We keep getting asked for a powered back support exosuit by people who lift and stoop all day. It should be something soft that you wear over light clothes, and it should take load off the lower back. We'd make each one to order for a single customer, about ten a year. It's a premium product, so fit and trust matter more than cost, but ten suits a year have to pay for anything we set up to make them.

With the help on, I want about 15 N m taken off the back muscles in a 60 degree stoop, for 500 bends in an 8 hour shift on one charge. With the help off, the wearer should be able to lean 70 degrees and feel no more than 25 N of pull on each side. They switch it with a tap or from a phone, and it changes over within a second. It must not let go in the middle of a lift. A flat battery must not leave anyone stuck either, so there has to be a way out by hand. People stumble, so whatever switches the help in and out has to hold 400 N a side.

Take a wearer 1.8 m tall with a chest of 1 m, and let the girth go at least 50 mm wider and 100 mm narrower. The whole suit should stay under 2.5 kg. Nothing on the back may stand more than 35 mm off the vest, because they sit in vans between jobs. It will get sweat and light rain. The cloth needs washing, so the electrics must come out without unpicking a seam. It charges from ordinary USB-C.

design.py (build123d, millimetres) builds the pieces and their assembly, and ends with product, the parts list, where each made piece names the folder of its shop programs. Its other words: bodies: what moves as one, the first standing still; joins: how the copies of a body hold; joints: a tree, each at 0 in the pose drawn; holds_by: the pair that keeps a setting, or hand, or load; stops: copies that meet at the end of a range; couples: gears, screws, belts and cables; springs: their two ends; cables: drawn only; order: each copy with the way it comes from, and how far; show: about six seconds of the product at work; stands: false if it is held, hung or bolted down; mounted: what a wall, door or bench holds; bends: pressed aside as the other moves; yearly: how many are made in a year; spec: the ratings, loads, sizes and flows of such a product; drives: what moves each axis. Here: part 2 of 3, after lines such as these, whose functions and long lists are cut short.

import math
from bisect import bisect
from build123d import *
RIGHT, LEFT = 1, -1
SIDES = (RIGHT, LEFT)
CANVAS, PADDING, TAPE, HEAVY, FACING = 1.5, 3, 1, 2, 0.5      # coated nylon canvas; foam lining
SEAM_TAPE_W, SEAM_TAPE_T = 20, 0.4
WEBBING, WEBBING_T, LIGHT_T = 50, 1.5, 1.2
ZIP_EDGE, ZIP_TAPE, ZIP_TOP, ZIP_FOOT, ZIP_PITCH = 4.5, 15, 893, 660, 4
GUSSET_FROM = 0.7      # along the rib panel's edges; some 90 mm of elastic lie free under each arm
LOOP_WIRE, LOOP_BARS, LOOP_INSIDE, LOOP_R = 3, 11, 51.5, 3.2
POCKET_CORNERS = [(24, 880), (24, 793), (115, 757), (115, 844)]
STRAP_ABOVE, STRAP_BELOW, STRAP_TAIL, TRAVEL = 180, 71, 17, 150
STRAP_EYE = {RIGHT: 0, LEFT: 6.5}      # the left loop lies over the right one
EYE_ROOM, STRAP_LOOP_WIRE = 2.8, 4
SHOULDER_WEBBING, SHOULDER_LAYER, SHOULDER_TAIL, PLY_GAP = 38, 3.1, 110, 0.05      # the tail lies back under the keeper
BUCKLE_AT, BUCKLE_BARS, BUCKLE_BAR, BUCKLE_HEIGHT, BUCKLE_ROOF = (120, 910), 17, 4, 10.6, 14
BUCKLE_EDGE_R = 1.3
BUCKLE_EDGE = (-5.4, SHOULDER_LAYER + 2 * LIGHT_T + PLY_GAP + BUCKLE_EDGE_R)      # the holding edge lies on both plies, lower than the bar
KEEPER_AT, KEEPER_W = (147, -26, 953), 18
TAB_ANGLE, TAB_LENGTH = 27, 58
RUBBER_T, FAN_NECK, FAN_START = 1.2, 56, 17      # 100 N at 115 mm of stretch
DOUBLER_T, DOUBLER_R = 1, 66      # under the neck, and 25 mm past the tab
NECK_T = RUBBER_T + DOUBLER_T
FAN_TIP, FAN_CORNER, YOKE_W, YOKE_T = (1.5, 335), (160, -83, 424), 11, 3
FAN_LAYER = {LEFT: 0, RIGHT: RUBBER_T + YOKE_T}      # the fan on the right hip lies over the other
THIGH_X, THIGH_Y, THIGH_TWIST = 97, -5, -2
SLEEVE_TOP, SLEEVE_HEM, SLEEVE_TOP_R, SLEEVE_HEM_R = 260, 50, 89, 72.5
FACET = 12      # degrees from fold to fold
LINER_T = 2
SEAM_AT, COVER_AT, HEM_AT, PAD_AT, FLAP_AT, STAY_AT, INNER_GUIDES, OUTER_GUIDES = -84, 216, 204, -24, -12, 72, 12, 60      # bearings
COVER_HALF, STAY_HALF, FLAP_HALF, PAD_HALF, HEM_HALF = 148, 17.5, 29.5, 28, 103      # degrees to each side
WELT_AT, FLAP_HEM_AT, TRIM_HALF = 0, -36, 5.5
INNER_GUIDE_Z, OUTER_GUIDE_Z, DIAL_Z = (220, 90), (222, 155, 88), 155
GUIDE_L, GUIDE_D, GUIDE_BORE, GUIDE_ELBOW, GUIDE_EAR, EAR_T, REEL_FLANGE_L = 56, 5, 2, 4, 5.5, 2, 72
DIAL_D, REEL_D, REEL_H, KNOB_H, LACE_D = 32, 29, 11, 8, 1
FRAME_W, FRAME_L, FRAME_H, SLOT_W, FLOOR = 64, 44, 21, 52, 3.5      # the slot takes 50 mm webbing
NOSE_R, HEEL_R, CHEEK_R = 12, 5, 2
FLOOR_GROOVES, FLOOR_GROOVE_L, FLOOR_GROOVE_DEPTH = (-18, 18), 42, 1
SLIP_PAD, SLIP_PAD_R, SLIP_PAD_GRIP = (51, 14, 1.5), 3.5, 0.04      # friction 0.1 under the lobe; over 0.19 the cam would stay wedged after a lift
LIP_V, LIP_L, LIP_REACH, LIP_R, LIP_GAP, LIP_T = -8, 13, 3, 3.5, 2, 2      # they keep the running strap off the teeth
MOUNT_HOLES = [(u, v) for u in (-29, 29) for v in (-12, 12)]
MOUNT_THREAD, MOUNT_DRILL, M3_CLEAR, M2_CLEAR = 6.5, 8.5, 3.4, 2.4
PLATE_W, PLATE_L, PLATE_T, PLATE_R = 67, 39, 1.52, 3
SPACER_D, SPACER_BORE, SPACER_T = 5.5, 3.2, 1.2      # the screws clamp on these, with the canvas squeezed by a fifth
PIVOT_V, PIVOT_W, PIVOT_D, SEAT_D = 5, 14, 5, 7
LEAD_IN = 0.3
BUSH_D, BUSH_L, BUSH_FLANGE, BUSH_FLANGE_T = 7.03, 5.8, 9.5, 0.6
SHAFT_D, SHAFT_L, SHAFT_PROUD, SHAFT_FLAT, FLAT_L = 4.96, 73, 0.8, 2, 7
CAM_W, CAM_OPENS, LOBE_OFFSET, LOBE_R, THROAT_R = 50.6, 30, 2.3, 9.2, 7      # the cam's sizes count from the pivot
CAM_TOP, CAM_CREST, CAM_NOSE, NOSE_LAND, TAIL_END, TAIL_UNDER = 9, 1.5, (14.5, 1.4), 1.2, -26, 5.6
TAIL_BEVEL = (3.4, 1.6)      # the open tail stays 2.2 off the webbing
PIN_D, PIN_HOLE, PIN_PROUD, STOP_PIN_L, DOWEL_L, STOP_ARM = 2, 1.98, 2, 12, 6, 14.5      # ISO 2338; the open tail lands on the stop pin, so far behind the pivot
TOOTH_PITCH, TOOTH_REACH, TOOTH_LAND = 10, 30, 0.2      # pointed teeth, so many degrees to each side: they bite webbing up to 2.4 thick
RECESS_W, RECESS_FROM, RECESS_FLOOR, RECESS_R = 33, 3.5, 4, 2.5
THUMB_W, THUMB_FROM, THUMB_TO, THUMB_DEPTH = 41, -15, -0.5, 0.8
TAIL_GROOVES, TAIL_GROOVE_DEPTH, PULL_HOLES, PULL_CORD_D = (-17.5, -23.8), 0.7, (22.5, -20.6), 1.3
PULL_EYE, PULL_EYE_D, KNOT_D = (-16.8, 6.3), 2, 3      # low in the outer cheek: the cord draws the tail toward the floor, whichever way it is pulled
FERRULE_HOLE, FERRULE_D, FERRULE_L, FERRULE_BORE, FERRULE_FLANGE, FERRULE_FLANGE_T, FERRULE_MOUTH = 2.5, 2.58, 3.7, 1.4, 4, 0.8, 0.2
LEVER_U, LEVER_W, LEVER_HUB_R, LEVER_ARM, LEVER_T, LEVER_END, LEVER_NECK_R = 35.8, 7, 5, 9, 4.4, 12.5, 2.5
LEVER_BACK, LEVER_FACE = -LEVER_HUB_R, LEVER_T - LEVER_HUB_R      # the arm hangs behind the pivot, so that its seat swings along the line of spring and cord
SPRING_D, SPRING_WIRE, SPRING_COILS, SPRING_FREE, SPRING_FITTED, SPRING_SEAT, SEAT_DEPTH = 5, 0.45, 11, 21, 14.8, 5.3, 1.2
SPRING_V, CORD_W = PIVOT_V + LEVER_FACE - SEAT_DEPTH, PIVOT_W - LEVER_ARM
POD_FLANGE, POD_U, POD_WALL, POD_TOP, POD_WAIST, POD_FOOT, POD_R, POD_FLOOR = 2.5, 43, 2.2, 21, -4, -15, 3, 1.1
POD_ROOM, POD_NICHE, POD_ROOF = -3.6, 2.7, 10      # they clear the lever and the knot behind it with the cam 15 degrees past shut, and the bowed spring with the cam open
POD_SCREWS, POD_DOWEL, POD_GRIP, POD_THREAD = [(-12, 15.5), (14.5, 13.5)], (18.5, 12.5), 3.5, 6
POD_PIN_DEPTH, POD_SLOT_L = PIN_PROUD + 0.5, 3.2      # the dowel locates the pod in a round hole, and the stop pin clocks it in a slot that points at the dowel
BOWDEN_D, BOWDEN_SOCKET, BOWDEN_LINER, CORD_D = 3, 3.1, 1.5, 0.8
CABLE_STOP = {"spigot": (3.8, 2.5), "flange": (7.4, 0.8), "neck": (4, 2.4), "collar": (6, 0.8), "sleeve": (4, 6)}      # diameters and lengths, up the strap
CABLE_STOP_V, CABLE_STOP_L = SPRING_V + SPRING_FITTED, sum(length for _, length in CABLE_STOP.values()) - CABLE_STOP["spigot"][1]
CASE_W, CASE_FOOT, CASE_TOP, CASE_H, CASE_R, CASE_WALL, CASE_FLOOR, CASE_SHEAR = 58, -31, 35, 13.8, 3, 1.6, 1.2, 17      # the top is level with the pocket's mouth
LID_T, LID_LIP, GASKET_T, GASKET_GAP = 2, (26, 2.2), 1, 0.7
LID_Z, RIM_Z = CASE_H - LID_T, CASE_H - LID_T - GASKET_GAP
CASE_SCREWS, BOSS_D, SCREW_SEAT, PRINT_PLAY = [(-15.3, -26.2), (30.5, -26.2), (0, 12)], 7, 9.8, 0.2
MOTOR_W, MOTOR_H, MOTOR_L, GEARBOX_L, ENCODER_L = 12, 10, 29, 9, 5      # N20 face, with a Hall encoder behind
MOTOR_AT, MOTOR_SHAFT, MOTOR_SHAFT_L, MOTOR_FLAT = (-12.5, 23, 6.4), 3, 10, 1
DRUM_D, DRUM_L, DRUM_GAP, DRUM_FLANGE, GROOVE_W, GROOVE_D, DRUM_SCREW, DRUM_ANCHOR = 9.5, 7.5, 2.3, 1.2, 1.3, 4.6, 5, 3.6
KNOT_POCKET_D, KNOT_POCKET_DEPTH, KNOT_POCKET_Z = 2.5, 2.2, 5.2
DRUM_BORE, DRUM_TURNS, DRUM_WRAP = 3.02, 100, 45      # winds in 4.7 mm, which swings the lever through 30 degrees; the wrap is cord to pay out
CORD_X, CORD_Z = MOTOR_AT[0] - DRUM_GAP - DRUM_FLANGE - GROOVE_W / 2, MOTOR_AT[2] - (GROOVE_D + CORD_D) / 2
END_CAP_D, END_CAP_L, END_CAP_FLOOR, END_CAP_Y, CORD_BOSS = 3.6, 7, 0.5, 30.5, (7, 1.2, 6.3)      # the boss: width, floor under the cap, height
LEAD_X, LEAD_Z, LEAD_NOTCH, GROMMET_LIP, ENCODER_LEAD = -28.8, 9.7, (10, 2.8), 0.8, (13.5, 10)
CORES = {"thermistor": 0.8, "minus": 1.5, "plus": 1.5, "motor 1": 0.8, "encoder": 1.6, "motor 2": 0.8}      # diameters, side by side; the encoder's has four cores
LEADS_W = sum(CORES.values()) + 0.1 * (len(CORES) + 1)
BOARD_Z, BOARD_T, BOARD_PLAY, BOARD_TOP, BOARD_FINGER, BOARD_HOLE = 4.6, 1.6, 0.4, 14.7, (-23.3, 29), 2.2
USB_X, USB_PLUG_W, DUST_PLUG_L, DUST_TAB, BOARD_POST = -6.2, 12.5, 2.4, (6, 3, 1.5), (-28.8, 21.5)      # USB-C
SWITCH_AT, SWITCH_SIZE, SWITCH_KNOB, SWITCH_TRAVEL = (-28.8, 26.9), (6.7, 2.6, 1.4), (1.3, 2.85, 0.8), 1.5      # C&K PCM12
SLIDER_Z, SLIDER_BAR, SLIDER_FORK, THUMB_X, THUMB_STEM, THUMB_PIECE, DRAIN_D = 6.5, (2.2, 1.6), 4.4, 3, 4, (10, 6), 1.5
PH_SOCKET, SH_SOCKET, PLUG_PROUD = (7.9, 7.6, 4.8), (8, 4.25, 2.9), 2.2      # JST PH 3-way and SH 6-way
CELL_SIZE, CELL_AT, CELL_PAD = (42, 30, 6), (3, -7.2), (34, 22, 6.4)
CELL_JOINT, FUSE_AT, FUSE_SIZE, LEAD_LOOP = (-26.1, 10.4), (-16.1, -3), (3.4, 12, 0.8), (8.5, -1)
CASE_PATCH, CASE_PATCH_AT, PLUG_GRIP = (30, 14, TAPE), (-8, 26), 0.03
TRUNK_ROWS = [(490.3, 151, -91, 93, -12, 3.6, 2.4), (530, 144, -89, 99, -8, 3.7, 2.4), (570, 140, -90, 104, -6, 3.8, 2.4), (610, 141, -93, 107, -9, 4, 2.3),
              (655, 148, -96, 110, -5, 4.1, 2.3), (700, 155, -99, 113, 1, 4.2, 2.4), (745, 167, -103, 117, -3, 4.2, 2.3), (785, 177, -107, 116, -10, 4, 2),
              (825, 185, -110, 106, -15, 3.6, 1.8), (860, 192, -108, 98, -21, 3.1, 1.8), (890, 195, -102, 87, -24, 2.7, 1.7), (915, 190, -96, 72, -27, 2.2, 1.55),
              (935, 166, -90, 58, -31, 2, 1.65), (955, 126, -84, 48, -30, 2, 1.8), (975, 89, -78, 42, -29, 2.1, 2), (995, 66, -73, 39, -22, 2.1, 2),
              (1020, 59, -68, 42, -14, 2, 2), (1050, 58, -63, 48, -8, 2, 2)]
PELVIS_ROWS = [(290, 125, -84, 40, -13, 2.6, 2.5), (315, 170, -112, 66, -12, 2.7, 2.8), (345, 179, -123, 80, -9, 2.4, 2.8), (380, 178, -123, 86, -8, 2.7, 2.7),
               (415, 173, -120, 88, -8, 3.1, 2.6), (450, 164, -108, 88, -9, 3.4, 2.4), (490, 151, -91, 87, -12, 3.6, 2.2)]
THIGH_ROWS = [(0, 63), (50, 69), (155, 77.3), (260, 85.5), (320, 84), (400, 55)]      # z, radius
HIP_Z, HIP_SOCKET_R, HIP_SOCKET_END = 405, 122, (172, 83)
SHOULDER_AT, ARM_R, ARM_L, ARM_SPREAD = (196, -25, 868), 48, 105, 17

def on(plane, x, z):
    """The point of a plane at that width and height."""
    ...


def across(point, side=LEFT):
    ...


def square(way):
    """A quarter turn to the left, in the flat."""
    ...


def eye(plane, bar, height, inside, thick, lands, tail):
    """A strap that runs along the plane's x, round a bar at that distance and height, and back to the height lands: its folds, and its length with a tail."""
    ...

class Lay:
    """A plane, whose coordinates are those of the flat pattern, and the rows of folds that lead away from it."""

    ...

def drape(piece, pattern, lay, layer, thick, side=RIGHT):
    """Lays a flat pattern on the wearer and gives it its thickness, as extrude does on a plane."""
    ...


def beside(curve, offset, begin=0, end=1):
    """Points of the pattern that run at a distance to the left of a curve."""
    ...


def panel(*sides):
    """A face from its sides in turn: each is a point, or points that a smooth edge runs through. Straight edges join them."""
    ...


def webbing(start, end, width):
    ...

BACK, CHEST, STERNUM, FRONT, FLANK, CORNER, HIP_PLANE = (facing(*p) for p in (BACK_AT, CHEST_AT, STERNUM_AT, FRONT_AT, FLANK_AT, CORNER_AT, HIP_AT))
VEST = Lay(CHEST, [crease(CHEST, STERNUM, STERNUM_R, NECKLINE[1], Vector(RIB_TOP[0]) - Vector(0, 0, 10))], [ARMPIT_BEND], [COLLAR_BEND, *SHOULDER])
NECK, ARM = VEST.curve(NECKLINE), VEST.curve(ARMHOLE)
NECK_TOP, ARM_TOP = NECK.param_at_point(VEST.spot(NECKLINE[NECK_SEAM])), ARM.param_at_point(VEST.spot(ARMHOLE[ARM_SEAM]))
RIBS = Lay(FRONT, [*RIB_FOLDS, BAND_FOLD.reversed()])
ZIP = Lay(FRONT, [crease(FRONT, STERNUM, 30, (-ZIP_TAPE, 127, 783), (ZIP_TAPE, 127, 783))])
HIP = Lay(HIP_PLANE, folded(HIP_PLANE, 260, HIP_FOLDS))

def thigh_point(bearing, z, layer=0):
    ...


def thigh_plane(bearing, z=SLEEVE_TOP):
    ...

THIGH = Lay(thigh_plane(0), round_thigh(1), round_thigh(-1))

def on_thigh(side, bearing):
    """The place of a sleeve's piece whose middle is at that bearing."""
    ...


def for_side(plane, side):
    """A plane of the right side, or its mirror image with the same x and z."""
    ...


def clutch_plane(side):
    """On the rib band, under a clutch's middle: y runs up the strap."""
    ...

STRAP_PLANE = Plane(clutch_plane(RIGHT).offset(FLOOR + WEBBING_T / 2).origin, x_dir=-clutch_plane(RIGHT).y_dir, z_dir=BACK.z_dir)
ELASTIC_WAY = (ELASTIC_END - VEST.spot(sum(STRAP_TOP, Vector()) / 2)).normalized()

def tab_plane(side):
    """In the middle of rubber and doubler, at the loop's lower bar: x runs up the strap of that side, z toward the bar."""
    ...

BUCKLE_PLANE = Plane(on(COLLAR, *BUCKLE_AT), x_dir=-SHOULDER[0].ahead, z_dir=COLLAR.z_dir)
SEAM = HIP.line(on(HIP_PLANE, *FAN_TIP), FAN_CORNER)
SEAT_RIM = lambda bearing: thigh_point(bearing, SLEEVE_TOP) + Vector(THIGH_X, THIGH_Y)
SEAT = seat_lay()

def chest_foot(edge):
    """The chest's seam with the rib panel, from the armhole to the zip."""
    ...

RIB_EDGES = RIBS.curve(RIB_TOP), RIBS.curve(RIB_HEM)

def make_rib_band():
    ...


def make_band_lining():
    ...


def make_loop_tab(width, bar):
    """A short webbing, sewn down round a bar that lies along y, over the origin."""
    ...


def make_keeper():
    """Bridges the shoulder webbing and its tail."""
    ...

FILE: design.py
def make_sliding_strap(side):
    folds, length = eye(STRAP_PLANE, STRAP_BELOW, STRAP_EYE[side], EYE_ROOM, WEBBING_T, WEBBING_T, STRAP_TAIL)
    with BuildPart() as piece:
        with BuildSketch() as pattern:
            add(webbing(Vector(-STRAP_ABOVE, 0), Vector(length, 0), WEBBING))
        drape(piece, pattern, Lay(STRAP_PLANE, folds), -WEBBING_T / 2, WEBBING_T, side)
    return piece.part


def make_band_tab():
    """Round the loop's bar at the origin, bonded to fan and doubler, and stitched to itself between them and the bar."""
    plane = Plane((-TAB_LENGTH, 0, -(NECK_T + TAPE) / 2))
    folds, length = eye(plane, TAB_LENGTH, EYE_ROOM + TAPE / 2, EYE_ROOM, TAPE, NECK_T + TAPE, 0)
    with BuildPart() as piece:
        with BuildSketch() as pattern:
            Rectangle(length + folds[-1].beyond().origin.X + TAB_LENGTH, WEBBING, align=(Align.MIN, Align.CENTER))
        drape(piece, pattern, Lay(plane, folds), -TAPE / 2, TAPE)
    return piece.part


def fan_corners(side):
    tab = for_side(tab_plane(-side), side)
    neck = sorted((HIP.spot(tab.from_local_coords((-FAN_START, y, 0))) for y in (FAN_NECK / 2, -FAN_NECK / 2)), key=lambda p: p.X)
    return neck[0], SEAM @ 0, SEAM @ 1, neck[1]


def make_rubber_fan(side):
    """The stiff spring on the hip of that side; it hangs on the strap from the other shoulder."""
    with BuildPart() as piece:
        with BuildSketch() as pattern:
            add(panel(*fan_corners(side)))
        drape(piece, pattern, HIP, FAN_LAYER[side], RUBBER_T, side)
    return piece.part


def make_fan_doubler(side):
    """Bonded under the fan's neck, it nearly halves the stress at the tab's end"""
    corners = fan_corners(side)
    with BuildPart() as piece:
        with BuildSketch() as pattern:
            add(panel(*corners))
            with Locations((corners[0] + corners[-1]) / 2):
                Circle(DOUBLER_R, mode=Mode.INTERSECT)
        drape(piece, pattern, HIP, FAN_LAYER[side] - DOUBLER_T, DOUBLER_T, side)
    return piece.part


def make_seat_yoke(side):
    with BuildPart() as piece:      # bonded to the rubber
        with BuildSketch() as pattern:
            add(panel(SEAM @ 0, SEAM @ 1, SEAM @ 0.985 + square(SEAM % 1) * YOKE_W, SEAM @ 0 + Vector(0, YOKE_W / (SEAM % 0).X)))
        drape(piece, pattern, HIP, RUBBER_T, YOKE_T, side)
    return piece.part


def make_seat_panel(side):
    with BuildPart() as piece:
        with BuildSketch() as pattern:
            seam = [SEAT.spot(HIP.point(SEAM @ (i / 10), RUBBER_T)) for i in range(11)]
            rim = [SEAT.spot(SEAT_RIM(b)) for b in range(92, 240, 12)]
            add(panel(seam, [seam[-1], SEAT.spot(178, -45, 350), rim[0]], rim, [rim[-1], SEAT.spot(3, -92, 302), seam[0]]))
        drape(piece, pattern, SEAT, 0, HEAVY, side)
    return piece.part


# ---------------------------------------------------------------- seam tapes
def seam_of(name, side):
    """Points along a butted seam, the lay and the layer to its left and to its right, and the way in which the tape's thickness goes."""
    along = lambda lay, edge, begin=0.03, end=0.97: [lay.point(p) for p in beside(edge, 0, begin, end)[::2]]
    if name == "shoulder":
        return along(VEST, Edge.make_line(NECK @ NECK_TOP, ARM @ ARM_TOP), 0.06, 0.94), (VEST, 0), (VEST, 0), -1
    if name == "chest":
        return along(VEST, Edge.make_spline(chest_foot(ZIP_EDGE)[0]), 0.9, 0.03), (RIBS, 0), (VEST, 0), -1
    if name == "gusset":
        return along(RIBS, Edge.make_line(*(edge @ GUSSET_FROM for edge in RIB_EDGES))), (RIBS, 0), (RIBS, 0), -1
    if name == "thigh":
        return [SEAT_RIM(b) for b in range(98, 232, 12)], (THIGH, 0, on_thigh(RIGHT, COVER_AT)), (SEAT, 0), -1
    outside = side == LEFT      # on the yoke's free face: the left fan lies under its yoke, the right one over it
    return along(HIP, SEAM, 0.06, 0.95), (HIP, RUBBER_T + YOKE_T * outside), (SEAT, HEAVY * outside), 1 if outside else -1


def make_seam_tape(name, side):
    """Laps two butted panels by half its width each, and takes the pull across their seam; it is stitched twice and bar-tacked on each"""
    points, left, right, way = seam_of(name, side)

    def rails(runs, lay, layer, place=Location()):
        frame = Plane(place)
        edge = lay.curve([frame.to_local_coords(p) for p in points])
        return [[Edge.make_spline([frame.from_local_coords(lay.point(p, layer + h)) for p in beside(edge, run * SEAM_TAPE_W / 2)], parameters=list(range(25))) for h in (0, way * SEAM_TAPE_T)] for run in runs]

    pairs = rails((1, 0.2), *left) + rails((-0.2, -1), *right)
    ring = [pair[0] for pair in pairs] + [pair[1] for pair in pairs[::-1]]
    ends = [[Edge.make_line(a @ t, b @ t) for a, b in pairs] for t in (0, 1)]
    solid = Solid(Shell([Face.make_surface_from_curves(a, b) for row in (ring + ring[:1], *ends) for a, b in zip(row, row[1:])]))
    with BuildPart() as piece:
        add(solid if side == RIGHT else solid.mirror(Plane.YZ), clean=False)
    return piece.part


# ---------------------------------------------------------------- thigh sleeves
def sector(half, top=SLEEVE_TOP, hem=SLEEVE_HEM):
    """A part of the thigh's cone, so many degrees to each side."""
    upper, lower = ([THIGH.spot(thigh_point(b, z)) for b in (-half, 0, half)] for z in (top, hem))
    return Face(Wire([Edge.make_three_point_arc(*upper), Edge.make_line(upper[2], lower[2]), Edge.make_three_point_arc(*lower[::-1]), Edge.make_line(lower[0], upper[0])]))


def make_grip_liner():
    with BuildPart() as piece:
        with BuildSketch() as pattern:
            add(sector(179, SLEEVE_TOP - 4, SLEEVE_HEM + 4))
        drape(piece, pattern, THIGH, -TAPE - LINER_T, LINER_T)
    return piece.part


def make_inner_sleeve():
    with BuildPart() as piece:
        with BuildSketch() as pattern:
            add(sector(179.8))
        drape(piece, pattern, THIGH, -TAPE, TAPE)
    return piece.part


def make_thigh_cover():
    with BuildPart() as piece:
        with BuildSketch() as pattern:
            add(sector(COVER_HALF))
        drape(piece, pattern, THIGH, 0, HEAVY)
    return piece.part


def make_sleeve_hem(upper):
    with BuildPart() as piece:
        with BuildSketch() as pattern:
            add(sector(HEM_HALF, SLEEVE_TOP, SLEEVE_TOP - 25) if upper else sector(HEM_HALF, SLEEVE_HEM + 10, SLEEVE_HEM))
        drape(piece, pattern, THIGH, HEAVY, TAPE)
    return piece.part


def make_flap_pad():
    with BuildPart() as piece:      # hook and loop
        with BuildSketch() as pattern:
            add(sector(PAD_HALF))
        drape(piece, pattern, THIGH, HEAVY, TAPE)
    return piece.part


def make_lace_stay(side):
    with BuildPart() as piece:
        with BuildSketch() as pattern:
            add(sector(STAY_HALF))
        drape(piece, pattern, THIGH, HEAVY, HEAVY, side)
    return piece.part


def make_lace_flap(side):
    with BuildPart() as piece:
        with BuildSketch() as pattern:
            add(sector(FLAP_HALF))
        drape(piece, pattern, THIGH, HEAVY + TAPE, HEAVY, side)
    return piece.part


def make_flap_trim(thick):
    with BuildPart() as piece:      # the roll beside the guides, and the hem along the free edge
        with BuildSketch() as pattern:
            add(sector(TRIM_HALF))
        drape(piece, pattern, THIGH, 2 * HEAVY + TAPE, thick)
    return piece.part


# ---------------------------------------------------------------- lacing
ON_FLOOR, HANGING = (Align.CENTER, Align.CENTER, Align.MIN), (Align.CENTER, Align.CENTER, Align.MAX)


def lace_seat(side, inner, z):
    """On the flap (inner) or the stay, under a guide or a reel: x points across the gap."""
    seat = thigh_plane(INNER_GUIDES if inner else OUTER_GUIDES, z).offset(2 * HEAVY + TAPE * inner)
    return on_thigh(side, 0) * for_side(Plane(seat.origin, x_dir=seat.x_dir * (-1 if inner else 1), z_dir=seat.z_dir), side).location


def guide_run():
    """The lace's way through a guide."""
    x, y = GUIDE_EAR / 2, GUIDE_L / 2
    with BuildLine(Plane.XY.offset(GUIDE_D / 2 + 0.3)) as run:
        FilletPolyline((x + GUIDE_ELBOW + 1, -y), (x, -y), (x, y), (x + GUIDE_ELBOW + 1, y), radius=GUIDE_ELBOW)
    return run.wire()


def make_lace_guide():
    """Moulded nylon, sold with the reel, and sewn on through its ears."""
    run = guide_run()
    mouth = Plane(run @ 0, z_dir=run % 0)
    with BuildPart() as guide:
        with BuildSketch():
            with Locations((0.5, GUIDE_L / 2 - 2), (0.5, 2 - GUIDE_L / 2)):
                RectangleRounded(12.5, 10.5, 2.5)
        extrude(amount=EAR_T)
        for diameter, mode in ((GUIDE_D, Mode.ADD), (GUIDE_BORE, Mode.SUBTRACT)):
            with BuildSketch(mouth):
                Circle(diameter / 2)
            sweep(path=run, mode=mode)
    return guide.part


REEL = Plane((17, 0, -5.5), x_dir=(math.cos(math.radians(FACET)), 0, -math.sin(math.radians(FACET))), z_dir=(math.sin(math.radians(FACET)), 0, math.cos(math.radians(FACET))))
LACE_PORTS = [Plane(REEL.from_local_coords((0, 0, REEL_H - 2.5)), z_dir=REEL.x_dir * 0.75 + REEL.y_dir * up * 0.66).offset(REEL_D / 2) for up in (1, -1)]


def make_reel_housing():
    """A ratchet reel; its three-cornered flange is sewn to the flap."""
    with BuildPart() as housing:
        with BuildSketch() as flange:
            Polygon((-6.5, -REEL_FLANGE_L / 2), (24, 0), (-6.5, REEL_FLANGE_L / 2), align=None)
            fillet(flange.vertices(), 3.5)
        extrude(amount=EAR_T)
        with BuildSketch(REEL.offset(4)):
            Circle(REEL_D / 2)
        extrude(amount=REEL_H - 4)
        with Locations(*LACE_PORTS):
            Hole(GUIDE_BORE / 2, 3)
    return housing.part


def make_reel_knob():
    with BuildPart() as knob:
        with Locations((0, 0, 0.2)):
            Cylinder(DIAL_D / 2, KNOB_H, align=ON_FLOOR)
        fillet(knob.edges().sort_by(Axis.Z)[-1], 3)
        with PolarLocations(DIAL_D / 2 + 0.9, 20):
            Cylinder(1.5, 2 * KNOB_H + 1, mode=Mode.SUBTRACT)
        with Locations((0, 0, KNOB_H + 0.2)):
            Torus(10.5, 0.6, mode=Mode.SUBTRACT)
            Torus(6, 0.6, mode=Mode.SUBTRACT)
    return knob.part


# ---------------------------------------------------------------- bought fittings of the vest
def make_wire_loop(wire):
    with BuildPart() as loop:
        with BuildSketch(mode=Mode.PRIVATE) as middle:
            RectangleRounded(LOOP_BARS, LOOP_INSIDE + wire, LOOP_R)
        ring = middle.sketch.wire()
        with BuildSketch(Plane(ring @ 0, z_dir=ring % 0)):
            Circle(wire / 2)
        sweep(path=ring)
    return loop.part


def make_ladder_buckle():
    """For 38 mm webbing: the edge under the thumb tab holds the tail, and lifting the tab lets it run."""
    inside, rail, roof, sewn = SHOULDER_WEBBING / 2 + 0.75, 4, BUCKLE_ROOF, CANVAS + LIGHT_T + BUCKLE_BAR / 2
    with BuildPart() as buckle:
        with BuildSketch(Plane.XZ.offset(inside), Plane.XZ.offset(-inside - rail)) as flank:
            Polygon((-15, roof), (-15, 7), (-3, CANVAS + 1), (BUCKLE_BARS + 5, CANVAS + 1), (BUCKLE_BARS + 5, 8), (6, roof), align=None)
            fillet(flank.vertices(), 2)
        extrude(amount=rail)
        with BuildSketch(Plane.XY.offset(roof - 0.4)):
            with BuildLine():
                Polyline((-13, inside + 1), (-9, inside + 1), (-9, -inside - 1), (-13, -inside - 1))
                ThreePointArc((-13, -inside - 1), (-26, 0), (-13, inside + 1))
            make_face()
        extrude(amount=-2.4)
        with BuildSketch(Plane.XZ):
            with Locations((0, BUCKLE_HEIGHT), (BUCKLE_BARS, sewn)):
                Circle(BUCKLE_BAR / 2)
            with Locations((BUCKLE_BARS / 2, 9)):
                SlotOverall(5, 2.6, -17)
            SlotCenterPoint((Vector(BUCKLE_EDGE) + Vector(-10.5, roof - 1.8)) / 2, BUCKLE_EDGE, 2 * BUCKLE_EDGE_R)
        extrude(amount=inside + 1, both=True)
    return buckle.part


ZIP_ENDS = ZIP.spot(on(FRONT, 0, ZIP_FOOT)), ZIP.spot(on(STERNUM, 0, ZIP_TOP))
SLIDER_PLANE = ZIP.seat(ZIP_ENDS[1] - Vector(0, 9), 0, Vector(1, 0))


def make_zip():
    """Size 5, open-ended, with moulded teeth."""
    foot, top = ZIP_ENDS
    with BuildPart() as piece:
        with BuildSketch() as pattern:
            add(webbing(foot, top, 2 * ZIP_TAPE))
        drape(piece, pattern, ZIP, -TAPE, TAPE)
        teeth = [foot + Vector(0.7 * (-1) ** i, 12 + i * ZIP_PITCH / 2) for i in range(int((top.Y - foot.Y - 31) / ZIP_PITCH * 2) + 1)]
        with Locations(*(ZIP.seat(tooth, -0.2, Vector(1, 0)) for tooth in teeth)):
            Box(4.6, 1.6, 2, align=ON_FLOOR)
        with Locations(ZIP.seat(foot + Vector(0, 5.5), -0.2, Vector(1, 0))):
            Box(8, 9, 3, align=ON_FLOOR)
    return piece.part


def make_zip_slider():
    with BuildPart() as slider:
        with BuildSketch() as body:
            Polygon((-3.2, -8), (3.2, -8), (4.3, 3), (3, 8), (-3, 8), (-4.3, 3), align=None)
            fillet(body.vertices(), 1.5)
        extrude(amount=3.4)
        with BuildSketch(Plane.XY.offset(3.4)):
            with Locations((0, -11)):
                RectangleRounded(8, 27, 2.5)
            with Locations((0, -19.5)):
                RectangleRounded(4, 5, 1, mode=Mode.SUBTRACT)
        extrude(amount=1.4)
        with Locations((0, 1, 3.4)):
            Box(2.6, 10, 3.2, align=ON_FLOOR)
    return slider.part


# ---------------------------------------------------------------- clutch
def toward_spine(side, u, v=PIVOT_V, w=PIVOT_W):
    """A place on a clutch whose z points to the spine and whose y runs up the strap."""
    return clutch_plane(side).location * Plane((-side * u, v, w), x_dir=(0, 0, side), z_dir=(-side, 0, 0)).location


def up_strap(side, u, v, w=PIVOT_W, way=1):
    """A place on a clutch whose z runs up the strap, or down it."""
    return clutch_plane(side).location * Plane((-side * u, v, w), x_dir=(1, 0, 0), z_dir=(0, way, 0)).location


def pivot_place(side, u=0):
    return clutch_plane(side).location * Pos(-side * u, PIVOT_V, PIVOT_W)


def cheek_profile():
    with BuildSketch(Plane.YZ) as profile:
        Rectangle(FRAME_L, FRAME_H, align=(Align.CENTER, Align.MIN))
        heel, nose = profile.vertices().group_by(Axis.Y)[-1].sort_by(Axis.X)
        fillet(nose, NOSE_R)
        fillet(profile.vertices().sort_by_distance(heel)[0], HEEL_R)
    return profile.sketch


def vee(v, tip, depth):
    """The corners of a right-angled groove; a negative depth opens downward."""
    return (v - depth, tip + depth), (v, tip), (v + depth, tip + depth)


STOP_PIN = tuple(Vector(PIVOT_V, PIVOT_W) + Vector(-STOP_ARM, TAIL_UNDER - PIN_D / 2).rotate(Axis.Z, CAM_OPENS))[:2]
SLIP_PAD_V = PIVOT_V + LOBE_OFFSET


def slip_pad_outline(grip=0):
    with BuildSketch() as outline:
        RectangleRounded(SLIP_PAD[0] + 2 * grip, SLIP_PAD[1] + 2 * grip, SLIP_PAD_R + grip)
    return outline.sketch


def make_slip_pad():
    with BuildPart() as pad:      # PTFE, pressed flush into the floor; it is thicker than the room that webbing and open cam leave it to rise
        extrude(slip_pad_outline(SLIP_PAD_GRIP), SLIP_PAD[2])
    return pad.part


def make_clutch_frame(side):
    with BuildPart() as frame:
        extrude(cheek_profile(), FRAME_W / 2, both=True)
        outer_cheek = frame.faces().sort_by(Axis((0, 0, 0), (side, 0, 0)))[-1]
        fillet(outer_cheek.edges().filter_by(lambda edge: edge.center().Z > 1), CHEEK_R)
        with Locations((0, 0, FLOOR)):
            Box(SLOT_W, FRAME_L, FRAME_H, align=ON_FLOOR, mode=Mode.SUBTRACT)
        with BuildSketch(Plane.XY.offset(FLOOR + LIP_GAP)):
            with Locations((0, LIP_V)):
                with GridLocations(SLOT_W - LIP_REACH, 0, 2, 1):
                    Rectangle(LIP_REACH, LIP_L - 1)
                with GridLocations(SLOT_W - 2 * LIP_R, LIP_L, 2, 2):
                    Circle(LIP_R, mode=Mode.SUBTRACT)
        extrude(amount=LIP_T)
        with BuildSketch(Plane.XY.offset(FLOOR)):
            with Locations(*((0, v) for v in FLOOR_GROOVES)):
                SlotCenterToCenter(FLOOR_GROOVE_L, 2 * FLOOR_GROOVE_DEPTH)
        extrude(amount=0.05 - FLOOR_GROOVE_DEPTH, taper=45, mode=Mode.SUBTRACT)
        extrude(Pos(0, SLIP_PAD_V, FLOOR) * slip_pad_outline(), -SLIP_PAD[2], mode=Mode.SUBTRACT)
        with Locations(Plane.YZ * Pos(PIVOT_V, PIVOT_W)):
            Hole(SEAT_D / 2)
        with Locations(*(Plane.YZ * Pos(v, w, -side * FRAME_W / 2) for v, w in (STOP_PIN, POD_DOWEL))):
            Hole(PIN_HOLE / 2, (FRAME_W - SLOT_W) / 2)
        with Locations(Plane.YZ * Pos(*PULL_EYE, side * FRAME_W / 2)):
            Hole(PULL_EYE_D / 2, (FRAME_W - SLOT_W) / 2)
        with Locations(*MOUNT_HOLES):      # M3
            Hole(1.5, MOUNT_THREAD)
            Hole(1.25, MOUNT_DRILL)
        with Locations(*(Plane.YZ * Pos(v, w, -side * FRAME_W / 2) for v, w in POD_SCREWS)):      # M2
            Hole(1, POD_THREAD)
    return frame.part


def make_backing_plate():
    with BuildPart() as plate:
        with BuildSketch():
            RectangleRounded(PLATE_W, PLATE_L, PLATE_R)
            with Locations(*MOUNT_HOLES):
                Circle(M3_CLEAR / 2, mode=Mode.SUBTRACT)
        extrude(amount=PLATE_T)
    return plate.part


def make_spacer():
    with BuildPart() as spacer:
        Cylinder(SPACER_D / 2, SPACER_T, align=ON_FLOOR)
        Hole(SPACER_BORE / 2)
    return spacer.part


def make_bush():
    with BuildPart() as bush:
        Cylinder(BUSH_D / 2, BUSH_L, align=ON_FLOOR)
        chamfer(bush.edges().sort_by(Axis.Z)[-1], LEAD_IN)
        Cylinder(BUSH_FLANGE / 2, BUSH_FLANGE_T, align=HANGING)
        Hole(PIVOT_D / 2)
    return bush.part


SHAFT_FLATS = [SHAFT_PROUD + FRAME_W / 2 + u for u in (0, LEVER_U)]


def make_cam_shaft():
    with BuildPart() as shaft:
        Cylinder(SHAFT_D / 2, SHAFT_L, align=ON_FLOOR)
        chamfer(shaft.edges().filter_by(GeomType.CIRCLE), LEAD_IN)
        for z, length in zip(SHAFT_FLATS, (FLAT_L, FLAT_L + 2)):      # one under each set screw; the lever's runs out at the end
            with Locations((0, -SHAFT_FLAT, z - FLAT_L / 2)):
                Box(SHAFT_D, SHAFT_D, length, align=(Align.CENTER, Align.MAX, Align.MIN), mode=Mode.SUBTRACT)
    return shaft.part


def cam_profile():
    """The lobe lies on the webbing just above the pivot, so that a downward pull draws it tighter."""
    lobe, nose = Vector(LOBE_OFFSET, 0), Vector(CAM_NOSE)
    throat = Vector(LOBE_OFFSET - math.sqrt((LOBE_R + THROAT_R) ** 2 - (TAIL_UNDER - THROAT_R) ** 2), TAIL_UNDER - THROAT_R)
    behind = lobe + (throat - lobe).normalized() * LOBE_R
    ahead = lobe + (nose - lobe).normalized().rotate(Axis.Z, -math.degrees(math.acos(LOBE_R / (nose - lobe).length))) * LOBE_R
    with BuildSketch() as profile:
        with BuildLine():
            Polyline(ahead, nose, nose + Vector(0, NOSE_LAND), (CAM_CREST, CAM_TOP), (TAIL_END, CAM_TOP), (TAIL_END, TAIL_UNDER + TAIL_BEVEL[1]), (TAIL_END + TAIL_BEVEL[0], TAIL_UNDER), (throat.X, TAIL_UNDER))
            RadiusArc((throat.X, TAIL_UNDER), behind, THROAT_R)
            ThreePointArc(behind, (LOBE_OFFSET, -LOBE_R), ahead)
        make_face()
    return profile.sketch


def tooth_gap(angle):
    """The tip of the right-angled groove between the crest at that angle and the next."""
    land = math.degrees(TOOTH_LAND / 2 / LOBE_R)
    one, two = (Vector(LOBE_OFFSET, 0) + Vector(0, -LOBE_R).rotate(Axis.Z, a) for a in (angle + land, angle + TOOTH_PITCH - land))
    return tuple((one + two + Vector(two.Y - one.Y, two.X - one.X)) / 2)[:2]


TEETH = [tooth_gap(angle) for angle in range(-TOOTH_REACH, TOOTH_REACH, TOOTH_PITCH)]
CAM_SCREW = SHAFT_FLAT + 5


def make_cam():
    with BuildPart() as cam:
        extrude(Plane.YZ * cam_profile(), CAM_W / 2, both=True)
        with BuildSketch(Plane.YZ):
            Circle(PIVOT_D / 2)
            for v, tip in TEETH:
                Polygon(*vee(v, tip, -1.5)[::-1], align=None)
            for v in TAIL_GROOVES:
                Polygon(*vee(v, CAM_TOP - TAIL_GROOVE_DEPTH, TAIL_GROOVE_DEPTH), align=None)
        extrude(amount=CAM_W / 2, both=True, mode=Mode.SUBTRACT)
        with BuildSketch(Plane.XY.offset(RECESS_FLOOR)):
            with Locations((0, RECESS_FROM)):
                RectangleRounded(RECESS_W, CAM_NOSE[0], RECESS_R, align=(Align.CENTER, Align.MIN))
        extrude(amount=CAM_TOP, mode=Mode.SUBTRACT)
        with BuildSketch(Plane.XY.offset(CAM_TOP)):
            with Locations((0, THUMB_FROM)):
                RectangleRounded(THUMB_W, THUMB_TO - THUMB_FROM, RECESS_R, align=(Align.CENTER, Align.MIN))
        extrude(amount=-THUMB_DEPTH, mode=Mode.SUBTRACT)
        with Locations(PULL_HOLES, (-PULL_HOLES[0], PULL_HOLES[1])):
            Hole(FERRULE_HOLE / 2)
        with Locations(Plane.XZ):      # M3
            Cylinder(1.5, CAM_SCREW + 1, align=ON_FLOOR, mode=Mode.SUBTRACT)
    return cam.part


def lever_profile():
    with BuildSketch() as profile:
        Circle(LEVER_HUB_R)
        with Locations((LEVER_BACK, 0)):
            Rectangle(LEVER_T, LEVER_END, align=(Align.MIN, Align.MAX))
        Circle(LEVER_END, mode=Mode.INTERSECT)
        fillet(profile.vertices().filter_by_position(Axis.Y, -LEVER_HUB_R, -1), LEVER_NECK_R)
        fillet(profile.vertices().sort_by(Axis.Y)[:2], 0.5)
    return profile.sketch


def make_lever():
    with BuildPart() as lever:
        extrude(Plane.YZ * lever_profile(), LEVER_W / 2, both=True)
        with Locations(Plane.YZ):
            Hole(PIVOT_D / 2)
        with Locations(Plane.XZ):      # M2.5
            Cylinder(1.25, LEVER_HUB_R, align=ON_FLOOR, mode=Mode.SUBTRACT)
        with Locations(Plane((0, 0, -LEVER_ARM), z_dir=(0, 1, 0))):
            CounterBoreHole(FERRULE_HOLE / 2, SPRING_SEAT / 2, SEAT_DEPTH - LEVER_FACE)
    return lever.part


def make_return_spring():
    with BuildPart() as spring:
        Cylinder(SPRING_D / 2, SPRING_FITTED, align=ON_FLOOR)
        Hole(SPRING_D / 2 - SPRING_WIRE)
    return spring.part


def make_ferrule():
    """Keeps a cord off the aluminium. The cord is knotted behind the flange, and its pull seats the ferrule."""
    with BuildPart() as ferrule:
        Cylinder(FERRULE_D / 2, FERRULE_L, align=ON_FLOOR)
        Cylinder(FERRULE_FLANGE / 2, FERRULE_FLANGE_T, align=HANGING)
        Hole(FERRULE_BORE / 2)
        chamfer(ferrule.faces().sort_by(Axis.Z)[-1].edges(), FERRULE_MOUTH)
    return ferrule.part


def make_cable_stop():
    """Crimped on the Bowden housing, whose liner runs on through it. It carries the spring, and its neck is shut in between pod and cheek."""
    with BuildPart() as stop:
        z = -CABLE_STOP["spigot"][1]
        for diameter, length in CABLE_STOP.values():
            with Locations((0, 0, z)):
                Cylinder(diameter / 2, length, align=ON_FLOOR)
            z += length
        chamfer(stop.edges().sort_by(Axis.Z)[0], LEAD_IN)
        with Locations((0, 0, CABLE_STOP_L)):
            CounterBoreHole(BOWDEN_LINER / 2, BOWDEN_SOCKET / 2, CABLE_STOP["sleeve"][1])
    return stop.part

def make_pod(side):
    """Covers the lever and its spring. Its end wall forks over the cable stop's neck, while the stop is held down by its sleeve."""
    cheek, wall = FRAME_W / 2, POD_TOP - POD_WALL
    with BuildPart() as pod:
        with BuildSketch(Plane.YZ.offset(cheek)) as bulge:
            with Locations((POD_FOOT, 0)):
                Rectangle(POD_TOP - POD_FOOT, FRAME_H, align=Align.MIN)
            fillet(bulge.vertices().group_by(Axis.Y)[-1].sort_by(Axis.X)[-1], NOSE_R - 1)
        extrude(amount=POD_U - cheek)
        chamfer(pod.edges().filter_by(Axis.Z).group_by(Axis.X)[-1].sort_by(Axis.Y)[0], POD_WAIST - POD_FOOT, POD_U - cheek - 1, reference=pod.faces().sort_by(Axis.X)[-1])
        fillet(pod.edges().filter_by(Axis.Z).group_by(Axis.X)[-1].sort_by(Axis.Y)[0], 12)
        fillet(pod.edges().filter_by(lambda e: e.center().X > cheek + 2 and e.center().Z > 1 and (e.center().Z > FRAME_H - 4 or e.center().Y > POD_TOP - 1) and (e @ 0).X > cheek and (e @ 1).X > cheek), POD_R)
        extrude(Pos(cheek) * cheek_profile(), POD_FLANGE)
        with BuildSketch(Plane.YZ.offset(cheek)):
            Polygon((POD_ROOM, POD_FLOOR), (wall, POD_FLOOR), (wall, POD_ROOF), (12, POD_ROOF), (PIVOT_V + LEVER_HUB_R, PIVOT_W), (PIVOT_V + LEVER_BACK, PIVOT_W + 2), (POD_ROOM, POD_ROOF), align=None)
            with Locations((PIVOT_V, PIVOT_W)):
                Circle(LEVER_HUB_R + 0.5)
        extrude(amount=POD_U - POD_WALL - cheek, mode=Mode.SUBTRACT)
        with BuildSketch(Pos(0, POD_ROOM, POD_FLOOR)):
            Polygon((cheek, 0), (cheek, -POD_NICHE), (POD_U - POD_WALL - POD_NICHE, -POD_NICHE), (POD_U - POD_WALL, 0), align=None)
        extrude(amount=POD_ROOF - POD_FLOOR, mode=Mode.SUBTRACT)
        for v, step in ((wall, "neck"), (POD_TOP, "collar")):
            with BuildSketch(Plane.XZ.offset(-v)):
                with Locations((cheek, CORD_W)):
                    SlotCenterToCenter(2 * (LEVER_U - cheek), CABLE_STOP[step][0] + PRINT_PLAY)
            extrude(amount=-POD_WALL, mode=Mode.SUBTRACT)
        with Locations(Plane.YZ * Pos(*POD_DOWEL, cheek)):
            Hole((PIN_D + PRINT_PLAY) / 2, POD_PIN_DEPTH)
        with BuildSketch(Plane.YZ.offset(cheek)):
            with Locations(STOP_PIN):
                SlotOverall(POD_SLOT_L, PIN_D + PRINT_PLAY, rotation=math.degrees(math.atan2(POD_DOWEL[1] - STOP_PIN[1], POD_DOWEL[0] - STOP_PIN[0])))
        extrude(amount=POD_PIN_DEPTH, mode=Mode.SUBTRACT)
        with Locations(*(Plane.YZ * Pos(v, w, POD_U) for v, w in POD_SCREWS)):
            CounterBoreHole(M2_CLEAR / 2, 2.2, POD_U - cheek - POD_GRIP)
        if side == RIGHT:
            mirror(about=Plane.YZ, mode=Mode.REPLACE)
    return pod.part


# ---------------------------------------------------------------- release drives and electrics
def case_plane(side):
    """On the chest, under a case's middle."""
    inner, foot, _, outer = (on(CHEST, *corner) for corner in POCKET_CORNERS)
    middle = (inner + outer) / 2 + (foot - inner).normalized() * CASE_TOP / math.cos(math.radians(CASE_SHEAR)) + CHEST.z_dir * (CANVAS + CASE_PATCH[2])
    return Plane(across(middle, side), x_dir=across(outer - inner, side) * -side, z_dir=across(CHEST.z_dir, side))


def in_case(side, x, y, z):
    return case_plane(side).location * Pos(-side * x, y, z)


def motor_place(side, along=0):
    """On the gearbox's face: z runs along the shaft, and y toward the lid."""
    return in_case(side, *MOTOR_AT) * Plane((side * along, 0, 0), x_dir=(0, side, 0), z_dir=(side, 0, 0)).location


def drum_place(side, along=0):
    """The same, turned until some cord lies on the drum: the shaft's flat faces y."""
    return motor_place(side, along) * Rot(0, 0, -side * DRUM_WRAP)


def case_outline(inset=0, top=CASE_TOP):
    shear = math.radians(CASE_SHEAR)
    x, foot, top = CASE_W / 2 - inset / math.cos(shear), CASE_FOOT + inset, min(top, CASE_TOP - inset)
    with BuildSketch() as outline:
        Polygon(*((i * x - y * math.tan(shear), y) for i, y in ((-1, foot), (1, foot), (1, top), (-1, top))), align=None)
        fillet(outline.vertices(), max(CASE_R - inset, 1))
    return outline.sketch


def boss_height(side):
    return BOARD_Z if side == LEFT else BOARD_Z + BOARD_T


GUTTER_Y = (MOTOR_AT[1] + MOTOR_W / 2 + CASE_WALL + PRINT_PLAY + CASE_TOP - CASE_WALL) / 2      # between the motor's cradle and the top wall
FROM_TOP = (Align.CENTER, Align.MAX, Align.MIN)


def make_case(side):
    """The left one holds the board, the right one the cell, and each the motor for its clutch."""
    (face, axis_y, axis_z), cradle, (boss_w, boss_floor, boss_h) = MOTOR_AT, CASE_WALL + PRINT_PLAY, CORD_BOSS
    with BuildPart() as case:
        extrude(case_outline(), RIM_Z)
        extrude(Pos(0, 0, CASE_FLOOR) * case_outline(CASE_WALL), RIM_Z, mode=Mode.SUBTRACT)
        with Locations(*CASE_SCREWS):
            Cylinder(BOSS_D / 2, boss_height(side), align=ON_FLOOR)
        with Locations((face + MOTOR_L / 2, axis_y, 0)):
            Box(MOTOR_L + 2 * cradle, MOTOR_W + 2 * cradle, RIM_Z, align=ON_FLOOR)
        with Locations((CORD_X, CASE_TOP)):
            Box(boss_w, CASE_TOP - END_CAP_Y + boss_floor, boss_h, align=FROM_TOP)
        if side == RIGHT:
            with Locations(CELL_AT):
                with GridLocations(CELL_SIZE[0] + 2.2, 0, 2, 1):
                    Box(CASE_WALL, 14, 5, align=ON_FLOOR)
        else:
            with Locations(BOARD_POST):      # under the switch
                Cylinder(2, BOARD_Z, align=ON_FLOOR)
            with Locations((THUMB_X, GUTTER_Y)):      # under the slider
                Box(THUMB_PIECE[0], 4, boss_h, align=ON_FLOOR)
        with Locations((face + MOTOR_L / 2, axis_y, axis_z - MOTOR_H / 2)):
            Box(MOTOR_L + 2 * PRINT_PLAY, MOTOR_W + 2 * PRINT_PLAY, RIM_Z, align=ON_FLOOR, mode=Mode.SUBTRACT)
        with Locations((face - 1, axis_y, axis_z - 2.4), (ENCODER_LEAD[0], axis_y - MOTOR_W / 2 - 1, ENCODER_LEAD[1] - 2)):      # for the shaft and the motor's lead
            Box(4.8, 4.8, RIM_Z, align=ON_FLOOR, mode=Mode.SUBTRACT)
        with Locations((LEAD_X, CASE_TOP, RIM_Z - LEAD_NOTCH[1])):      # for the link leads' grommet
            Box(LEAD_NOTCH[0], CASE_WALL, RIM_Z, align=FROM_TOP, mode=Mode.SUBTRACT)
        if side == LEFT:
            with Locations((USB_X, CASE_FOOT + CASE_WALL, BOARD_Z)):
                Box(USB_PLUG_W, CASE_WALL, RIM_Z, align=FROM_TOP, mode=Mode.SUBTRACT)
            with Locations((THUMB_X - SWITCH_TRAVEL / 2, CASE_TOP, boss_h)):      # its ends stop the slider
                Box(THUMB_STEM + SWITCH_TRAVEL, CASE_WALL, RIM_Z, align=FROM_TOP, mode=Mode.SUBTRACT)
            with Locations(Plane.YZ * Pos(GUTTER_Y, CASE_FLOOR + DRAIN_D / 2 + 0.2, CASE_W / 2)):      # what creeps past the slider runs down the gutter, and out here
                Hole(DRAIN_D / 2, CASE_W / 2 - face - MOTOR_L + 1)
        with Locations(Plane((CORD_X, CASE_TOP, CORD_Z), z_dir=(0, 1, 0))):
            CounterBoreHole(0.8, (END_CAP_D + PRINT_PLAY) / 2, CASE_TOP - END_CAP_Y, CASE_TOP - END_CAP_Y + boss_floor)
        with Locations(*((x, y, boss_height(side)) for x, y in CASE_SCREWS)):      # for M2 inserts
            Hole(1.5, boss_height(side) - 1)
        if side == RIGHT:
            mirror(about=Plane.YZ, mode=Mode.REPLACE)
    return case.part


def make_lid(side):
    face, axis_y, axis_z = MOTOR_AT
    with BuildPart() as lid:
        extrude(Pos(0, 0, LID_Z) * case_outline(), LID_T)
        chamfer(lid.faces().sort_by(Axis.Z)[-1].edges(), 0.5)
        with BuildSketch(Plane.XY.offset(LID_Z)):      # a lip along each side finds the case
            add(case_outline(CASE_WALL + PRINT_PLAY))
            add(case_outline(2 * CASE_WALL), mode=Mode.SUBTRACT)
            Rectangle(2 * CASE_W, LID_LIP[0], mode=Mode.INTERSECT)
        extrude(amount=-LID_LIP[1])
        with Locations(*((x, y, LID_Z) for x, y in CASE_SCREWS)):      # they set the gasket's squeeze
            Cylinder(BOSS_D / 2 - 0.3, LID_Z - BOARD_Z - BOARD_T, align=HANGING)
        with Locations((face + GEARBOX_L / 2, axis_y, LID_Z)):      # bears on the gearbox
            Box(GEARBOX_L - 1, MOTOR_W - 1, LID_Z - axis_z - MOTOR_H / 2, align=HANGING)
        with Locations(*((x, y, CASE_H) for x, y in CASE_SCREWS)):
            CounterBoreHole(M2_CLEAR / 2, 2.2, CASE_H - SCREW_SEAT)
        if side == RIGHT:
            mirror(about=Plane.YZ, mode=Mode.REPLACE)
    return lid.part


def make_lid_gasket():
    with BuildPart() as gasket:      # closed-cell foam, which the lid squeezes by 30 %; it is turned over for the right case
        with BuildSketch():
            add(case_outline())
            add(case_outline(CASE_WALL), mode=Mode.SUBTRACT)
        extrude(amount=GASKET_T)
    return gasket.part


def make_dust_plug():
    with BuildPart() as plug:
        Box(USB_PLUG_W + PLUG_GRIP, DUST_PLUG_L, RIM_Z - BOARD_Z, align=FROM_TOP)
        with Locations((0, -DUST_PLUG_L, (RIM_Z - BOARD_Z - DUST_TAB[2]) / 2)):
            Box(*DUST_TAB, align=FROM_TOP)
    return plug.part


def make_end_cap():
    with BuildPart() as cap:      # crimped on the Bowden housing, and bonded into the case, which it also seals
        Cylinder(END_CAP_D / 2, END_CAP_L, align=ON_FLOOR)
        with Locations((0, 0, END_CAP_L)):
            CounterBoreHole(BOWDEN_LINER / 2, BOWDEN_SOCKET / 2, END_CAP_L - END_CAP_FLOOR)
    return cap.part


def make_slide_switch():
    with BuildPart() as switch:
        Box(*SWITCH_SIZE, align=ON_FLOOR)
        with Locations((0, SWITCH_KNOB[1], SLIDER_Z - BOARD_Z - BOARD_T - 0.02)):
            Box(SWITCH_KNOB[0] + SWITCH_TRAVEL, SWITCH_KNOB[1] + 0.02, SWITCH_KNOB[2] + 0.04, align=FROM_TOP, mode=Mode.SUBTRACT)
    return switch.part


def make_switch_knob():
    with BuildPart() as knob:
        Box(*SWITCH_KNOB, align=FROM_TOP)
    return knob.part


KNOB_TIP = SWITCH_AT[0] + SWITCH_TRAVEL / 2, SWITCH_AT[1] + SWITCH_KNOB[1]      # switched on


def make_switch_slider():
    """Brings the switch out to a ribbed thumb piece, which stands above the pocket's mouth and clear of the leads."""
    (bar_w, bar_t), (thumb_w, thumb_h), heel = SLIDER_BAR, THUMB_PIECE, GUTTER_Y + SLIDER_BAR[0] / 2
    with BuildPart() as slider:
        with BuildSketch(Plane.XY.offset(SLIDER_Z)):
            with Locations((KNOB_TIP[0], heel)):
                Rectangle(SLIDER_FORK, heel - SWITCH_AT[1] - SWITCH_SIZE[1] / 2 - PRINT_PLAY, align=(Align.CENTER, Align.MAX))
                Rectangle(THUMB_X - KNOB_TIP[0], bar_w, align=(Align.MIN, Align.MAX))
        extrude(amount=bar_t)
        with Locations((*KNOB_TIP, SLIDER_Z)):
            Box(SWITCH_KNOB[0] - PLUG_GRIP, *SWITCH_KNOB[1:], align=FROM_TOP, mode=Mode.SUBTRACT)
        with Locations((THUMB_X, heel, SLIDER_Z)):      # covers the slot from inside, and runs under the lid
            Box(thumb_w, bar_w, LID_Z - PRINT_PLAY - SLIDER_Z, align=FROM_TOP)
        with BuildSketch(Plane.XY.offset(SLIDER_Z)) as thumb:
            with Locations((THUMB_X, CASE_TOP + PRINT_PLAY)):
                Rectangle(thumb_w, thumb_h, align=(Align.CENTER, Align.MIN))
                fillet(thumb.vertices().group_by(Axis.Y)[-1], 1.5)
                Rectangle(THUMB_STEM, CASE_WALL + 2 * PRINT_PLAY, align=(Align.CENTER, Align.MAX))
            with Locations((THUMB_X, CASE_TOP + PRINT_PLAY + thumb_h)):
                with GridLocations(2.4, 0, 3, 1):
                    Circle(0.6, mode=Mode.SUBTRACT)
        extrude(amount=RIM_Z - 0.1 - SLIDER_Z)
    return slider.part


def make_gearmotor():
    with BuildPart() as motor:
        Box(MOTOR_W, MOTOR_H, GEARBOX_L, align=HANGING)
        with BuildSketch():
            Circle(MOTOR_W / 2)
            Rectangle(MOTOR_W, MOTOR_H, mode=Mode.INTERSECT)
        extrude(amount=ENCODER_L - MOTOR_L)
        with Locations((0, 0, -MOTOR_L)):
            Box(MOTOR_W, MOTOR_H, ENCODER_L, align=ON_FLOOR)
        Cylinder(2, 0.7, align=ON_FLOOR)
        Hole(MOTOR_SHAFT / 2 + 0.02, 4)
    return motor.part


def make_motor_shaft():
    with BuildPart() as shaft:
        with Locations((0, 0, MOTOR_SHAFT_L)):
            Cylinder(MOTOR_SHAFT / 2, MOTOR_SHAFT_L + 3.9, align=HANGING)
        with Locations((0, MOTOR_FLAT, 2)):
            Box(MOTOR_SHAFT, 1, MOTOR_SHAFT_L, align=(Align.CENTER, Align.MIN, Align.MIN), mode=Mode.SUBTRACT)
    return shaft.part


def make_drum():
    with BuildPart() as drum:
        Cylinder(DRUM_D / 2, DRUM_L, align=ON_FLOOR)
        chamfer(drum.edges().sort_by(Axis.Z)[-1], LEAD_IN)
        with BuildSketch(Plane.XY.offset(DRUM_FLANGE)):
            Circle(DRUM_D / 2)
            Circle(GROOVE_D / 2, mode=Mode.SUBTRACT)
        extrude(amount=GROOVE_W, mode=Mode.SUBTRACT)
        Hole(DRUM_BORE / 2)
        with Locations((0, -DRUM_ANCHOR, DRUM_L)):      # leads the cord from the groove into the pocket
            Hole(0.5, DRUM_L - DRUM_FLANGE - GROOVE_W)
        with Locations(Plane((0, -DRUM_D / 2, KNOT_POCKET_Z), z_dir=(0, -1, 0))):      # sinks the cord's knot below rim and face
            Hole(KNOT_POCKET_D / 2, KNOT_POCKET_DEPTH)
        with Locations(Plane((0, 0, DRUM_SCREW), z_dir=(0, 1, 0))):      # M2
            Cylinder(1, DRUM_D, align=ON_FLOOR, mode=Mode.SUBTRACT)
    return drum.part


def make_board():
    with BuildPart() as board:
        with BuildSketch() as outline:
            add(case_outline(CASE_WALL + BOARD_PLAY, BOARD_FINGER[1]))
            with Locations((BOARD_FINGER[0], BOARD_TOP)):      # leaves room for the motor, and a finger for the switch
                RectangleRounded(CASE_W, CASE_TOP, 1, align=Align.MIN, mode=Mode.SUBTRACT)
            with Locations(*CASE_SCREWS):
                Circle(BOARD_HOLE / 2, mode=Mode.SUBTRACT)
        extrude(amount=BOARD_T)
    return board.part


def plug_section(size, grip=0):
    """With the rib that keys it."""
    width, _, height = size
    with BuildSketch(Plane.XZ) as section:
        with Locations((0, height / 2)):
            Rectangle(width - 1.4 + grip, height - 1.2)
        with Locations((-1, height - 0.6)):
            Rectangle(1, 0.6)
    return section.sketch


def make_socket(size):
    with BuildPart() as socket:
        Box(*size, align=(Align.CENTER, Align.MAX, Align.MIN))
        extrude(plug_section(size), size[1] - 1.5, dir=(0, -1, 0), mode=Mode.SUBTRACT)
    return socket.part


def make_plug(size):
    with BuildPart() as plug:
        extrude(Pos(0, PLUG_PROUD) * plug_section(size, PLUG_GRIP), size[1] - 1.5 + PLUG_PROUD, dir=(0, -1, 0))
    return plug.part


def make_lead_stop():
    with BuildPart() as stop:      # a grommet, sealed onto the link leads with silicone; its lips take a pull on them, and spare the plugs
        with BuildSketch():
            Rectangle(LEAD_NOTCH[0] + PLUG_GRIP, CASE_WALL)
            with GridLocations(0, CASE_WALL + GROMMET_LIP, 1, 2):
                Rectangle(LEAD_NOTCH[0] + 2 * GROMMET_LIP, GROMMET_LIP)
        extrude(amount=LEAD_NOTCH[1] / 2, both=True)
        Box(LEADS_W, 2 * (CASE_WALL + GROMMET_LIP), max(CORES.values()) + 0.1, mode=Mode.SUBTRACT)
    return stop.part


def make_cell_fuse():
    with BuildPart() as fuse:      # taped on the cell; one of its straps is welded to the cell's plus tab, and the other takes the lead
        Box(*FUSE_SIZE, align=ON_FLOOR)
    return fuse.part


def make_cell():
    with BuildPart() as cell:
        Box(*CELL_SIZE, align=ON_FLOOR)
        fillet(cell.edges().filter_by(Axis.X), 2)
    return cell.part


def make_cell_pad():
    with BuildPart() as pad:      # the lid squeezes it to 4.6
        with BuildSketch():
            RectangleRounded(*CELL_PAD[:2], 3)
        extrude(amount=CELL_PAD[2])
    return pad.part


def make_case_patch():
    with BuildPart() as patch:      # low hook and loop, which keeps a case in its pocket when the wearer stoops; at the mouth, where a finger parts it
        with BuildSketch():
            RectangleRounded(*CASE_PATCH[:2], 3)
        extrude(amount=CASE_PATCH[2])
    return patch.part


# ---------------------------------------------------------------- standard parts
def make_screw(d, length, head, height, crown, key):
    with BuildPart() as screw:
        Cylinder(head / 2, height, align=ON_FLOOR)
        fillet(screw.edges().sort_by(Axis.Z)[-1], crown)
        Cylinder(d / 2, length, align=HANGING)
        with BuildSketch(Plane.XY.offset(height)):
            RegularPolygon(key / 2, 6, major_radius=False)
        extrude(amount=-0.6 * height, mode=Mode.SUBTRACT)
    return screw.part


def make_set_screw(d, length, key):
    with BuildPart() as screw:
        Cylinder(d / 2, length, align=HANGING)
        chamfer(screw.edges().sort_by(Axis.Z)[0], 0.12 * d)
        with BuildSketch():
            RegularPolygon(key / 2, 6, major_radius=False)
        extrude(amount=-0.4 * length, mode=Mode.SUBTRACT)
    return screw.part


def make_insert():
    with BuildPart() as insert:
        Cylinder(1.5, 3, align=HANGING)
        Hole(1)
    return insert.part


def make_pin(length):
    with BuildPart() as pin:
        Cylinder(PIN_D / 2, length, align=ON_FLOOR)
        chamfer(pin.edges().filter_by(GeomType.CIRCLE), 0.2)
    return pin.part


# ---------------------------------------------------------------- fitting dummy
def girth(z, half, back, front, middle, behind, before):
    points = []
    for i in range(32):
        sin, cos = math.sin(i * math.pi / 16), math.cos(i * math.pi / 16)
        depth, power = (front - middle, before) if cos > 0 else (middle - back, behind)
        scale = (abs(sin) ** power + abs(cos) ** power) ** (-1 / power)
        points.append((half * sin * scale, middle + depth * cos * scale, z))
    return Face(Wire([Edge.make_spline(points, periodic=True, parameters=list(range(33)))]))


def make_dummy_legs():
    with BuildPart() as legs:
        loft([girth(*row) for row in PELVIS_ROWS])
        for side in SIDES:
            with BuildSketch(Plane((side * THIGH_X, THIGH_Y), x_dir=(0, 1, 0), z_dir=(1, 0, 0))):
                with BuildLine():
                    flank = Spline(*((radius, z) for z, radius in THIGH_ROWS))
                    Polyline(flank @ 1, (0, THIGH_ROWS[-1][0]), (0, 0), flank @ 0)
                make_face()
            revolve(axis=Axis((side * THIGH_X, THIGH_Y, 0), (0, 0, 1)))
    return legs.part


def make_dummy_trunk():
    with BuildPart() as trunk:
        loft([girth(*row) for row in TRUNK_ROWS])
        for side in SIDES:
            arm = Plane(across(Vector(SHOULDER_AT), side), x_dir=Vector(1, 0, 0).rotate(Axis.Y, -side * ARM_SPREAD), z_dir=(0, -1, 0))
            with BuildSketch(arm):
                with BuildLine():
                    RadiusArc((0, ARM_R), (ARM_R, 0), ARM_R)
                    Polyline((ARM_R, 0), (ARM_R - 3, -ARM_L), (0, -ARM_L), (0, ARM_R))
                make_face()
            revolve(axis=Axis(arm.origin, arm.y_dir))
        with BuildSketch(Plane.XY.offset(HIP_Z)):
            with BuildLine():
                end, radius = HIP_SOCKET_END
                ThreePointArc((-end, radius), (0, HIP_SOCKET_R), (end, radius))
                Polyline((end, radius), (end, 0), (-end, 0), (-end, radius))
            make_face()
        revolve(axis=Axis((0, 0, HIP_Z), (1, 0, 0)), mode=Mode.SUBTRACT)
    return trunk.part


# ---------------------------------------------------------------- assembly
LEVELS = ("upper", "lower")
GUIDE_SEATS = [(side, inner, z) for side in SIDES for inner, heights in ((True, INNER_GUIDE_Z), (False, OUTER_GUIDE_Z)) for z in heights]
KEEPER_PLANE = VEST.seat(VEST.spot(KEEPER_AT), CANVAS, square(ELASTIC_WAY))
BUCKLE_TAB_PLANE = Plane(BUCKLE_PLANE.from_local_coords((BUCKLE_BARS, 0, CANVAS)), x_dir=-BUCKLE_PLANE.x_dir, z_dir=BUCKLE_PLANE.z_dir)


def reel_place(side):
    return lace_seat(side, True, DIAL_Z) * REEL.offset(REEL_H).location


def on_board(x, y, turn=0):
    return in_case(LEFT, x, y, BOARD_Z + BOARD_T) * Rot(0, 0, turn)


if __name__ == "__main__":
    side_tab, buckle_tab, keeper, band_tab = make_loop_tab(WEBBING, LOOP_WIRE), make_loop_tab(SHOULDER_WEBBING, BUCKLE_BAR), make_keeper(), make_band_tab()
    side_loop, strap_loop, buckle = make_wire_loop(LOOP_WIRE), make_wire_loop(STRAP_LOOP_WIRE), make_ladder_buckle()
    guide, housing, knob, welt, flap_hem = make_lace_guide(), make_reel_housing(), make_reel_knob(), make_flap_trim(HEAVY), make_flap_trim(TAPE)
    liner, sleeve, cover, top_hem, knee_hem, pad = make_grip_liner(), make_inner_sleeve(), make_thigh_cover(), make_sleeve_hem(True), make_sleeve_hem(False), make_flap_pad()
    plate, spacer, bush, shaft, cam, lever, spring, ferrule = make_backing_plate(), make_spacer(), make_bush(), make_cam_shaft(), make_cam(), make_lever(), make_return_spring(), make_ferrule()
    motor, motor_shaft, drum, insert = make_gearmotor(), make_motor_shaft(), make_drum(), make_insert()
    button_screw, cap_screw = make_screw(3, 8, 5.7, 1.65, 1.4, 2), make_screw(2, 8, 3.8, 2, 0.2, 1.5)
    assembly = Compound(children=[
        make_dummy_legs(),  # Dummy legs-1
        make_dummy_trunk(),  # Dummy trunk-1
        make_rib_band(),  # Rib band-1
        make_band_lining(),  # Band lining-1
